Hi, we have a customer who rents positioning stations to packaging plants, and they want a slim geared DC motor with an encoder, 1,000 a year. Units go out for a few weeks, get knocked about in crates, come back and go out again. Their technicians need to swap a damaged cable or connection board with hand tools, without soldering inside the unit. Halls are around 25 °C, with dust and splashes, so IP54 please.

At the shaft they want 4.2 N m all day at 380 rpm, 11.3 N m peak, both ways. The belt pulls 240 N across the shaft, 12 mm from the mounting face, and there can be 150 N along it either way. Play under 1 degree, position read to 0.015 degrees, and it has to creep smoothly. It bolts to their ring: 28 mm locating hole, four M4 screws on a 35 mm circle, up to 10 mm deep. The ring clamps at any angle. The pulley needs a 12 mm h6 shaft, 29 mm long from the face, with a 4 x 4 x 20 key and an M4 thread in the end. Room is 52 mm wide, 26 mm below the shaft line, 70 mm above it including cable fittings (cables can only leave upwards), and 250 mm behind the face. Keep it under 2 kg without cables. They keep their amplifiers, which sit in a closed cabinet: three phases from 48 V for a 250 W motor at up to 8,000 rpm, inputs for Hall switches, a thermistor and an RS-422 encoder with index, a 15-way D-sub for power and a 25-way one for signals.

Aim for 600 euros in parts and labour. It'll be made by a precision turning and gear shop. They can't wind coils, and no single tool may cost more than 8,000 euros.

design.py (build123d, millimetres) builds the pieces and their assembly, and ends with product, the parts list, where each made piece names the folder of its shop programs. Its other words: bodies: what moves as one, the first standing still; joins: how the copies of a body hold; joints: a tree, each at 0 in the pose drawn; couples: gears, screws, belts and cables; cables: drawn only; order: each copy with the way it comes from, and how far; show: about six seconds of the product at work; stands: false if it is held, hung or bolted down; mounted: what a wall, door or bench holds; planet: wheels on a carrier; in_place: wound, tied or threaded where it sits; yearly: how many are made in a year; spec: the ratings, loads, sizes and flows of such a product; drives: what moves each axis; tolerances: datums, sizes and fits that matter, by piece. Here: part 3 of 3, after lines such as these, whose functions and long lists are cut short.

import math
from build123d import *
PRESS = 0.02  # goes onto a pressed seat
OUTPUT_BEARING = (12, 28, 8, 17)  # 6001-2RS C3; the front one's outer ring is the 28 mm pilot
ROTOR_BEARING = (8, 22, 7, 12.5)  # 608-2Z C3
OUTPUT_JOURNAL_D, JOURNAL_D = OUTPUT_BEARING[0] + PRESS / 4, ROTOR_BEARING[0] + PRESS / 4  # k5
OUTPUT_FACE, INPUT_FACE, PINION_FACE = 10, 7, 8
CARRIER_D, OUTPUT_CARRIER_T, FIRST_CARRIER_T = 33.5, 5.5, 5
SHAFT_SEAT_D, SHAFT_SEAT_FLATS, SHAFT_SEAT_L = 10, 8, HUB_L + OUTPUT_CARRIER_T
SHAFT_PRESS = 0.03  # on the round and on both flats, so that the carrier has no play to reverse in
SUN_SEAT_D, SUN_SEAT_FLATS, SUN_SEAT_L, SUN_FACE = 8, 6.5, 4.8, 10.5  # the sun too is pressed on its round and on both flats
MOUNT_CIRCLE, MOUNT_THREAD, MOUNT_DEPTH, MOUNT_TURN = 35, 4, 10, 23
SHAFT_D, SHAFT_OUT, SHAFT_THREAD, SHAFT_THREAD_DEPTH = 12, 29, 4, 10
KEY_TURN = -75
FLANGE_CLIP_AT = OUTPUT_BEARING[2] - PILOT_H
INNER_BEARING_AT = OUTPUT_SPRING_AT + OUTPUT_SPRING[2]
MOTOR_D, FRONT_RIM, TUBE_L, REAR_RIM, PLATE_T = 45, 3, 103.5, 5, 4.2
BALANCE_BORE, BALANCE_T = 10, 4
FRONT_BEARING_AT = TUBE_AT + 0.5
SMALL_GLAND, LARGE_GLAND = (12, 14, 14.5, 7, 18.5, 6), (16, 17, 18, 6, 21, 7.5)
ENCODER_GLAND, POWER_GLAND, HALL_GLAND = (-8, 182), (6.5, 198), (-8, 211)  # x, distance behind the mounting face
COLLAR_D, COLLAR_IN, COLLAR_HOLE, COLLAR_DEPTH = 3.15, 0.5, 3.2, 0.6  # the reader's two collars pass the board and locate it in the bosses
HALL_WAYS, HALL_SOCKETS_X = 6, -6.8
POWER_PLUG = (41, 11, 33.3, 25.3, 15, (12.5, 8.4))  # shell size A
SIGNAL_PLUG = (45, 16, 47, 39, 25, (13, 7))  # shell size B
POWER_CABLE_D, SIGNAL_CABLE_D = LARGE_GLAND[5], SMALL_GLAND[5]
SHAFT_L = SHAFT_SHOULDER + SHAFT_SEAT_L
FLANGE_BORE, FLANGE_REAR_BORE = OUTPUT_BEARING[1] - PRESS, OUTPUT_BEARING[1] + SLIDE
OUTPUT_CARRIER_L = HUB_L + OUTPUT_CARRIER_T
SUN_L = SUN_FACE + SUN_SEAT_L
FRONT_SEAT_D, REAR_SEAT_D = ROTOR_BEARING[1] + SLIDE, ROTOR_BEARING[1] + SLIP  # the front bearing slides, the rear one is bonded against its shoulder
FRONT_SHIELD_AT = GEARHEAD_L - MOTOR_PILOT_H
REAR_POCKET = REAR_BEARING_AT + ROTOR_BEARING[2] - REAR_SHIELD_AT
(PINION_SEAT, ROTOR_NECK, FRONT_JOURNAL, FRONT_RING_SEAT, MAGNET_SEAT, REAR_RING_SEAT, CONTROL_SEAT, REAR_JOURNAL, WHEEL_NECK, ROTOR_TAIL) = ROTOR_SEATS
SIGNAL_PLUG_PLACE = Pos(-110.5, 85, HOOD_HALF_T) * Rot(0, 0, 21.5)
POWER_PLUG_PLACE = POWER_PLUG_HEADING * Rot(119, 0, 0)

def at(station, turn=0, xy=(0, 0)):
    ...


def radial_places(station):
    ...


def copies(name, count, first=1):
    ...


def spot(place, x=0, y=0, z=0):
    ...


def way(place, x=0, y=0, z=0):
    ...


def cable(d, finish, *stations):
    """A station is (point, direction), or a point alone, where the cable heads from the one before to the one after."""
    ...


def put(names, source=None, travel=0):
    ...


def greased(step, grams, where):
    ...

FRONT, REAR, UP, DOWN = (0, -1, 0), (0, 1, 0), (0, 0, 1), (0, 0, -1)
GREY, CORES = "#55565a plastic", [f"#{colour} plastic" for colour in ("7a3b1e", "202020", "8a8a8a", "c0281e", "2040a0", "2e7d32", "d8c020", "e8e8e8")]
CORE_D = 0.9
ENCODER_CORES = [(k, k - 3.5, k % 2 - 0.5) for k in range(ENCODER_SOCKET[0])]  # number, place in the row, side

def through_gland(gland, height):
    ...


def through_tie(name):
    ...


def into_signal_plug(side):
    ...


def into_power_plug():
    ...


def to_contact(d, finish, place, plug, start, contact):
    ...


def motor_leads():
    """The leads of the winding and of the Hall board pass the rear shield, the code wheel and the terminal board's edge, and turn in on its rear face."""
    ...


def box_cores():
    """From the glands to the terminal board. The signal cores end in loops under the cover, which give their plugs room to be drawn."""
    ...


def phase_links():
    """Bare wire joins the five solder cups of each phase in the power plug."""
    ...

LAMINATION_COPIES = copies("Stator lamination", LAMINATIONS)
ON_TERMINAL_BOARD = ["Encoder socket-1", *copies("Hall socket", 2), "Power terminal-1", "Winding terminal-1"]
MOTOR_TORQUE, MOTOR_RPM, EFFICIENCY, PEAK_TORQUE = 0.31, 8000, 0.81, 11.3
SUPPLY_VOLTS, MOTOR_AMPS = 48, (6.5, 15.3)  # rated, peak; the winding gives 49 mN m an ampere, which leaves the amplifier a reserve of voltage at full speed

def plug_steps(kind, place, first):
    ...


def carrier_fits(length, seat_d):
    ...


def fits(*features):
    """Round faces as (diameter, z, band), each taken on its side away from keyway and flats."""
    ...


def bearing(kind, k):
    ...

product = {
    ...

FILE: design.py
    # Supply, all from the outside amplifier, which limits the current and whose stop circuit takes the torque off; the screens bond the housing at the glands:
    #   three phases from 48 V, 6.5 A rated and 15.3 A peak: power plug (five contacts a phase), power cable 3 x 1 mm2, power terminal, terminal board, winding terminal, winding
    #   5 V, 20 mA for the three Hall sensors: signal plug, Hall cable, Hall plug 2, terminal board, Hall plug 1, Hall board; their signals and the thermistor's return the same way
    #     both Hall plugs have one pin-out: 1 H3, 2 H1, 3 H2, 4 thermistor, 5 5 V, 6 ground
    #   5 V, 250 mA at most for the encoder: signal plug, encoder cable, encoder plug, terminal board, stacker, encoder board; A, B and index return as RS-422 pairs
    "cables": [
        cable(POWER_CABLE_D, GREY, *through_gland(POWER_GLAND, LARGE_GLAND[4]), through_tie("power"), (-21, 188, 124), (-53, 161, 140), (-82, 123, 132), (-113, 95, 106),
              (-122, 62, 74), (-121, 50, 45), (-115, 70, 22), (-116, 108, 16), *into_power_plug()),
        cable(SIGNAL_CABLE_D, GREY, *through_gland(ENCODER_GLAND, SMALL_GLAND[4]), through_tie("encoder"), (-16, 178, 123), (-48, 160, 130), (-110, 151, 127), (-171, 134, 108),
              (-219, 100, 74), (-227, 76, 44), (-204, 65, 22), (-170, 68, 10), *into_signal_plug(1)),
        cable(SIGNAL_CABLE_D, GREY, *through_gland(HALL_GLAND, SMALL_GLAND[4]), through_tie("hall"), (-14, 196, 127), (-47, 178, 128), (-96, 151, 118), (-152, 125, 108),
              (-194, 87, 84), (-204, 54, 52), (-190, 48, 24), (-165, 60, 10), *into_signal_plug(-1)),
        *motor_leads(),
        *box_cores(),
        *[to_contact(2, CORES[k], POWER_PLUG_PLACE, POWER_PLUG, (2 * (k - 1), 0), contact) for k, contact in enumerate((1, 11, 6))],
        *phase_links(),
        *[to_contact(CORE_D, CORES[k], SIGNAL_PLUG_PLACE, SIGNAL_PLUG, (CORE_D * (k - 2.5) - SIGNAL_CABLE_D / 2, 0), k) for k in range(HALL_WAYS)],
        *[to_contact(CORE_D, CORES[k], SIGNAL_PLUG_PLACE, SIGNAL_PLUG, (SIGNAL_CABLE_D / 2 + 0.6 * n, -side), (21, 9)[k % 2] + k // 2) for k, n, side in ENCODER_CORES],
    ],
    "order": [
        # The laminations are stacked on a mandrel, pressed to length and baked, and go into the tube as one pack
        {"group": "stator pack", "steps": [put(LAMINATION_COPIES[0]), *[put(name, REAR, 5) for name in LAMINATION_COPIES[1:]]]},
        # The winding's glue sets only after its stem has found the hole in the rear shield, which clocks it to the Hall sensors within a degree
        {"group": "stator", "steps": [put("Motor tube-1"), put("@stator pack", REAR, TUBE_L), put("Liner-1", REAR, TUBE_L), put("Stator winding-1", REAR, TUBE_L)]},
        # The finished rotor is balanced in two planes to G2.5, by 2 mm holes drilled into the free rims of the balance rings
        {"group": "rotor", "steps": [put("Rotor shaft-1"), put("Balance ring-1", FRONT, 40), put("Rotor magnet-1", REAR, 120), put("Balance ring-2", REAR, 55),
                                     put("Rotor sleeve-1", REAR, 125), put("Control magnet-1", REAR, 50)]},
        # The spring spacer is picked once the rotor is in the stator: shaft shoulder to tube end is gauged with the rotor pushed to the rear, and so is the shield with its bearing
        {"group": "front shield", "steps": [put("Front shield-1"), put("Spring spacer-1", REAR, 15), put("Rotor wave spring-1", REAR, 15), put(bearing("Rotor", 1), REAR, 15),
                                            put("Shield circlip-1", REAR, 10)]},
        {"group": "encoder", "steps": [put("Encoder board-1"), put(["Encoder reader-1", "Board stacker-1"], REAR, 10)]},
        {"group": "terminal board", "steps": [put("Terminal board-1"), put(ON_TERMINAL_BOARD, REAR, 10), put("Stacker socket-1", FRONT, 10)]},
        # The signal cables have their small plugs crimped on, and are fed out through the glands before the D-sub plugs are soldered
        {"group": "box", "steps": [put("Box-1"), *[put([f"{size} gland {part}-{k}" for part in ("body", "seal", "cap")], UP, 10) for size, k in (("Large", 1), ("Small", 1), ("Small", 2))]]},
        {"group": "output shaft", "steps": [put("Output carrier-1"), put(copies("Output planet pin", 3), REAR, 15), put("Output shaft-1", FRONT, 15),
                                            put(bearing("Output", 2), FRONT, 50), put("Bearing spacer-1", FRONT, 40)]},
        {"group": "first carrier", "steps": [put("First carrier-1"), put(copies("Input planet pin", 3), REAR, 15), put("Second sun-1", FRONT, 15)]},
        # The front bearing is pressed by both rings at once. The gears are greased for life as they go in: 3 g in all, two fifths of the free room
        {"group": "gearhead", "steps": [
            put("Front flange-1"), put("Flange circlip-1", FRONT, 15), put("Spring seat-1", REAR, 12), put("Output wave spring-1", REAR, 12), put("@output shaft", REAR, 50),
            put(bearing("Output", 1), FRONT, 40), put("Output shim-1", FRONT, 30), put("Shaft circlip-1", FRONT, 30), put("Ring gear-1", REAR, 30),
            greased(put(copies("Output planet", 3), REAR, 35), 1.6, "on pins, faces and teeth, and between the planets"), greased(put("Thrust washer-1", REAR, 25), 0.1, "on both faces"),
            put("@first carrier", REAR, 35),
            greased(put(copies("Input planet", 3), REAR, 20), 1.2, "on pins, faces and teeth, and between the planets"), greased(put("Thrust washer-2", REAR, 12), 0.1, "on both faces")]},
        # The Hall leads come with their plug on; their free ends are fed forward through the lead tube, and soldered into the Hall board
        put("Rear shield-1"), put("Lead tube-1", REAR, 35), put(bearing("Rotor", 2), FRONT, 15), put("Shield circlip-2", FRONT, 10),
        put("Spacer ring-1", FRONT, 10), put("Hall board-1", FRONT, 10), put(copies("Hall board screw", 3), FRONT, 12), put("@rotor", FRONT, 45), put("@stator", FRONT, 150),
        *[put(name, way(place, z=1), 10) for name, place in zip(copies("Rear tube screw", 3), radial_places(0))],
        put("@front shield", FRONT, 35),
        *[put(name, way(place, z=1), 10) for name, place in zip(copies("Front tube screw", 3), radial_places(0))],
        put("Motor pinion-1", FRONT, 12), put("Motor adapter-1", FRONT, 20), put(copies("Adapter screw", 4), FRONT, 15),
        # The code wheel is locked against its shoulder first; the reader then slides down over it, and drops into its bosses
        put("Encoder wheel-1", REAR, 10), put("Wheel set screw-1", UP, 10), {"put": ["@encoder"], "path": [[0, COLLAR_DEPTH, 0], [0, 0, 35]]},
        put(copies("Reader screw", 2), REAR, 20), put(copies("Standoff", 3), REAR, 15), put("@terminal board", REAR, 15), put(copies("Terminal board screw", 3), REAR, 10),
        # The motor's own leads are connected while all is open; the three cables once the box is screwed on, through the cover's opening
        put("Hall plug-1", REAR, 6), put("Box gasket-1", REAR, 50), put("@box", REAR, 55), put(copies("Box screw", 2), REAR, 50), put(["Encoder plug-1", "Hall plug-2"], REAR, 16),
        put("Cover gasket-1", REAR, 10), put("Cover-1", REAR, 10), put(copies("Sealing ring", 4), REAR, 10), put(copies("Tie screw", 4), REAR, 60),
        put("@gearhead", FRONT, 20),
        put("Key-1", way(at(0, KEY_TURN), x=1), 5),
        *plug_steps("Signal", SIGNAL_PLUG_PLACE, 1), *plug_steps("Power", POWER_PLUG_PLACE, 3), {"put": ["Cable tie-1"], "in_place": "tied"},
    ],
    "show": [{"move": {"output": 180}, "seconds": 1.5}, {"move": {"output": 90}, "seconds": 1}, {"move": {"output": 450}, "seconds": 2}, {"move": {"output": 0}, "seconds": 2}],

    "tolerances": {
        "Output carrier": carrier_fits(OUTPUT_CARRIER_L, SHAFT_SEAT_D),
        "First carrier": carrier_fits(FIRST_CARRIER_T, SUN_SEAT_D),
        "Output shaft": fits((SHAFT_D, SHAFT_OUT / 2, "h6"), (OUTPUT_JOURNAL_D, SHAFT_OUT + FLANGE_CLIP_AT, "js5"), (SHAFT_SEAT_D + SHAFT_PRESS, SHAFT_L - SHAFT_SEAT_L / 2, "js5")),
        "Front flange": fits((FLANGE_BORE, FLANGE_CLIP_AT / 2, "JS6"), (FLANGE_REAR_BORE, INNER_BEARING_AT + OUTPUT_BEARING[2] / 2, "H6")),
        "Front shield": fits((FRONT_SEAT_D, FRONT_BEARING_AT + ROTOR_BEARING[2] / 2 - FRONT_SHIELD_AT, "H6")),
        "Rear shield": fits((REAR_SEAT_D, REAR_POCKET - ROTOR_BEARING[2] / 2, "H7")),
        "Rotor shaft": fits(*[(d, end - ROTOR_BEARING[2] / 2, "js5") for d, end in (FRONT_JOURNAL, REAR_JOURNAL)],
                            *[(d, end - BALANCE_T / 2, "js5") for d, end in (FRONT_RING_SEAT, REAR_RING_SEAT)], (PINION_SEAT[0], PINION_FACE / 2, "js5")),
        "Motor pinion": {"features": [{"at": [0, 0, PINION_FACE / 2], "size": "H6", "ra": 0.4}]},
        "Balance ring": fits((BALANCE_BORE, BALANCE_T / 2, "H6")),
        "Second sun": fits((SUN_SEAT_D + PRESS, SUN_L - SUN_SEAT_L / 2, "js5")),
    },
    "stands": False,
    "mounted": ["Front flange-1"],
    "spec": {
        "grams": 1750,  # estimate: gearhead 360, motor with encoder and box 1240, plugs 150
        "volts": SUPPLY_VOLTS, "watts": 250, "rpm": MOTOR_RPM,
        "loads": [{"on": "Output shaft-1", "newtons": 240, "way": list(DOWN), "at": spot(at(-12))},
                  *[{"on": "Output shaft-1", "newtons": 150, "way": list(along), "at": spot(at(-SHAFT_OUT))} for along in (REAR, FRONT)],
                  {"joint": "output", "newton_metres": PEAK_TORQUE}],
        "mates": [["Front flange-1", f"PCD {MOUNT_CIRCLE}"]],
    },
}
